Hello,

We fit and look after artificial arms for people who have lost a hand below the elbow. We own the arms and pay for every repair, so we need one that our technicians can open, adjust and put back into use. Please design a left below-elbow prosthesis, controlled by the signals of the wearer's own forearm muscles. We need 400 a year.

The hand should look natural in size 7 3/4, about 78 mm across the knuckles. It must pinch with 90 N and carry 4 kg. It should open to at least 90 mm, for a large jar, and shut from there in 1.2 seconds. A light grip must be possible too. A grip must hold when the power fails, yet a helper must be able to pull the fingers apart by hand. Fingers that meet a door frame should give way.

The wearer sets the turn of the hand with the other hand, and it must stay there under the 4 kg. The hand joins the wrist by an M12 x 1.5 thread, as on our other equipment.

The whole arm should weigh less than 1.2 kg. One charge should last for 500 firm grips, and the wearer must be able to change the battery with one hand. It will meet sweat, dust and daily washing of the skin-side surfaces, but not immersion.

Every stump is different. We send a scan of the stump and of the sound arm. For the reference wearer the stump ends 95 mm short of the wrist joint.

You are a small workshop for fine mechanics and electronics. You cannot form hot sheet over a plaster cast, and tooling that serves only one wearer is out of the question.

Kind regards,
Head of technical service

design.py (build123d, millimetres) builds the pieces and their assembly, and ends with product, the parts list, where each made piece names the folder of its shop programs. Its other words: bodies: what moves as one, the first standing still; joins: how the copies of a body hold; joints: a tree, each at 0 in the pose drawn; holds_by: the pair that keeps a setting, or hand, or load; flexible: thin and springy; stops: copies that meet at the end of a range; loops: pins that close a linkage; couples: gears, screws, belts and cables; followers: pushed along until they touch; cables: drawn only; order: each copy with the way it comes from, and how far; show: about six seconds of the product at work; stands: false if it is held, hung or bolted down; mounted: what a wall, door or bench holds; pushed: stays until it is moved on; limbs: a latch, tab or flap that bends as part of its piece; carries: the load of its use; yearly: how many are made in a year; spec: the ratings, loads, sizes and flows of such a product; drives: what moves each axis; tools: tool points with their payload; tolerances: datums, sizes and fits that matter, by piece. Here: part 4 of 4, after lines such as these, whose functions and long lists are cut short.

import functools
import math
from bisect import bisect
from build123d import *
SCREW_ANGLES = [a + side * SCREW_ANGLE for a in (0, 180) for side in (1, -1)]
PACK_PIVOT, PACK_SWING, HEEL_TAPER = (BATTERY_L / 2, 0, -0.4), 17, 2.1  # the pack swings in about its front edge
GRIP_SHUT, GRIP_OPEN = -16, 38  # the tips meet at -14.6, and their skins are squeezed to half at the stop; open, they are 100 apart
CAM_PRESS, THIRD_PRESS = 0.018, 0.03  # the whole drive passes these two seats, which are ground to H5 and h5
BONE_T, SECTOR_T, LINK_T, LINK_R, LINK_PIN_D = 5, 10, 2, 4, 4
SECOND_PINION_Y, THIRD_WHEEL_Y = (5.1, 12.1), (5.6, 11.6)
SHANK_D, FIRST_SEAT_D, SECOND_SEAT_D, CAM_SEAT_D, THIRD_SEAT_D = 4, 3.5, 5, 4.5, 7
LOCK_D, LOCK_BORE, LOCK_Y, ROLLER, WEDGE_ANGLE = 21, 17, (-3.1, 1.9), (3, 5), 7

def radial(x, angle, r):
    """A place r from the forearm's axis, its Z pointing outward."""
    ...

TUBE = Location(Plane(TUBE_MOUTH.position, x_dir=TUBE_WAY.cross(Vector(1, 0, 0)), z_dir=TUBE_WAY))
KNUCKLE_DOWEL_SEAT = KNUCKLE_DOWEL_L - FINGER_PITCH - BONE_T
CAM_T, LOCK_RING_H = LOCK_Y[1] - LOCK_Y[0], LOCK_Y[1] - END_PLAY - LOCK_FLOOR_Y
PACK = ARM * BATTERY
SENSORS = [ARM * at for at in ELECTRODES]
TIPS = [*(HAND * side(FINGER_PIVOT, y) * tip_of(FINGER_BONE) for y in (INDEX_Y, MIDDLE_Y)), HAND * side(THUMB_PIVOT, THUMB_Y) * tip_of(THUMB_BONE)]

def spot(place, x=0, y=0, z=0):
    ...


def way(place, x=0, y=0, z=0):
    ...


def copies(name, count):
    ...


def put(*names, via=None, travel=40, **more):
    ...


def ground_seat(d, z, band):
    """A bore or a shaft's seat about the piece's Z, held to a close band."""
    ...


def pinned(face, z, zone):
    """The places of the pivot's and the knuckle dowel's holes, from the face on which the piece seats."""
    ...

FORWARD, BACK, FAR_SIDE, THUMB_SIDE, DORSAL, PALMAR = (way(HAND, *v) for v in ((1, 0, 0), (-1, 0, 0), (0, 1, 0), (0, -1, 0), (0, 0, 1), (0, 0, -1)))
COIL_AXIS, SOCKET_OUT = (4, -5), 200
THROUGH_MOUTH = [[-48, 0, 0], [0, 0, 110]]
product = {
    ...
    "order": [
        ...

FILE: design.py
        *[{"group": f"electrode {k + 1}", "steps": [
            put(f"Electrode case-{k + 1}"), put(f"Electrode board-{k + 1}", via=way(at, z=1)),
            put(f"End contact-{2 * k + 1}", f"Middle contact-{k + 1}", f"End contact-{2 * k + 2}", via=way(at, z=-1)),
            put(f"Electrode potting-{k + 1}", in_place="poured"), put(f"Electrode lid-{k + 1}", via=way(at, z=1)),
            put(f"Electrode mount-{2 * k + 1}", via=way(at, -1)), put(f"Electrode mount-{2 * k + 2}", via=way(at, 1))]} for k, at in enumerate(SENSORS)],
        {"group": "socket", "steps": [  # the electrodes are seated, and all leads are laid, plugged and tied here, in the open
            put("Socket-1"), *(put(f"Socket nut-{k + 1}", path=[way(radial(0, a, 0), z=-25), *THROUGH_MOUTH]) for k, a in enumerate(SCREW_ANGLES)),
            *(put(f"@electrode {k + 1}", path=[way(at, z=-25), *THROUGH_MOUTH]) for k, at in enumerate(SENSORS)),
            put("Connection board-1", via=FORWARD), put(*copies("Block screw", 2), via=FORWARD), put("Cable tie-1", in_place="tied")]},
        {"group": "frame", "steps": [put("Battery frame-1"), put(*copies("Spring contact", 2), "Ejector pad-1", via=way(PACK, z=1))]},
        {"group": "cells", "steps": [put("Battery lid-1"), put("Battery board-1", "Cell-1", via=way(PACK, z=1)), put("Cell-2", via=way(PACK, z=1))]},
        {"group": "battery", "steps": [put("Battery case-1"), put("Light pipe-1", via=way(PACK, z=1)), put("@cells", via=way(PACK, z=-1))]},
        put("Shell-1"), put("@wrist", via=FORWARD), put("@frame", via=way(PACK, z=1)),
        put("Wrist shim-1", via=FORWARD), put("@hand", via=FORWARD),  # screwed in against the wrist's stop with 6 N m; its lead's rear plug, 9 x 2, passes the insert and hangs free
        put("@socket", via=BACK, travel=SOCKET_OUT),
        *[put(f"Socket screw-{k + 1}", via=way(radial(0, a, 0), z=1), travel=15) for k, a in enumerate(SCREW_ANGLES)],
        put("Donning tube-1", via=way(TUBE, z=1), travel=50), put("Glove-1", via=FORWARD, travel=220),
        put("@battery", turn={"at": spot(PACK, *PACK_PIVOT), "axis": way(PACK, y=1), "angle": PACK_SWING}, path=[way(PACK * Rot(0, PACK_SWING, 0), -2), way(PACK, z=40)]),
    ],
    "show": [{"move": {"grip": 20}, "seconds": 1}, {"move": {"wrist": 60}, "seconds": 1.2}, {"move": {"grip": GRIP_SHUT + 1}, "seconds": 1},
             {"move": {"wrist": -40}, "seconds": 1.5}, {"move": {"grip": 10}, "seconds": 1}, {"move": {"grip": 0, "wrist": 0}, "seconds": 1}],
    "tolerances": {
        "Lock cam": ground_seat(CAM_SEAT_D, CAM_T / 2, "H5"), "Second shaft": ground_seat(CAM_SEAT_D + CAM_PRESS, sum(LOCK_Y) / 2, "h5"),
        "Third wheel": ground_seat(THIRD_SEAT_D, (THIRD_WHEEL_Y[1] - THIRD_WHEEL_Y[0]) / 2, "H5"), "Pinion shaft": ground_seat(THIRD_SEAT_D + THIRD_PRESS, sum(THIRD_WHEEL_Y) / 2, "h5"),
        "Finger": pinned(0, BONE_T / 2, 0.04), "Sector": pinned(SECTOR_T, SECTOR_T - KNUCKLE_DOWEL_SEAT / 2, 0.02)},
    "stands": False,
    "mounted": ["Socket-1"],
    "carries": [{"on": copies("Finger", 2), "newtons": 40}],
    "spec": {"grams": 980,  # an estimate: hand 450, battery 65, and glove, wrist, socket and shell
             "volts": 7.2, "watts": 20, "mates": [["Base plate-1", "M12x1.5"]],
             "loads": [{"on": copy, "newtons": newtons, "at": spot(tip), "way": way(tip, y=sense)} for copy, newtons, tip, sense in (  # the pinch of 90 N
                 ("Finger-1", 45, TIPS[0], 1), ("Finger-2", 45, TIPS[1], 1), ("Thumb-1", 90, TIPS[2], -1))]},
}
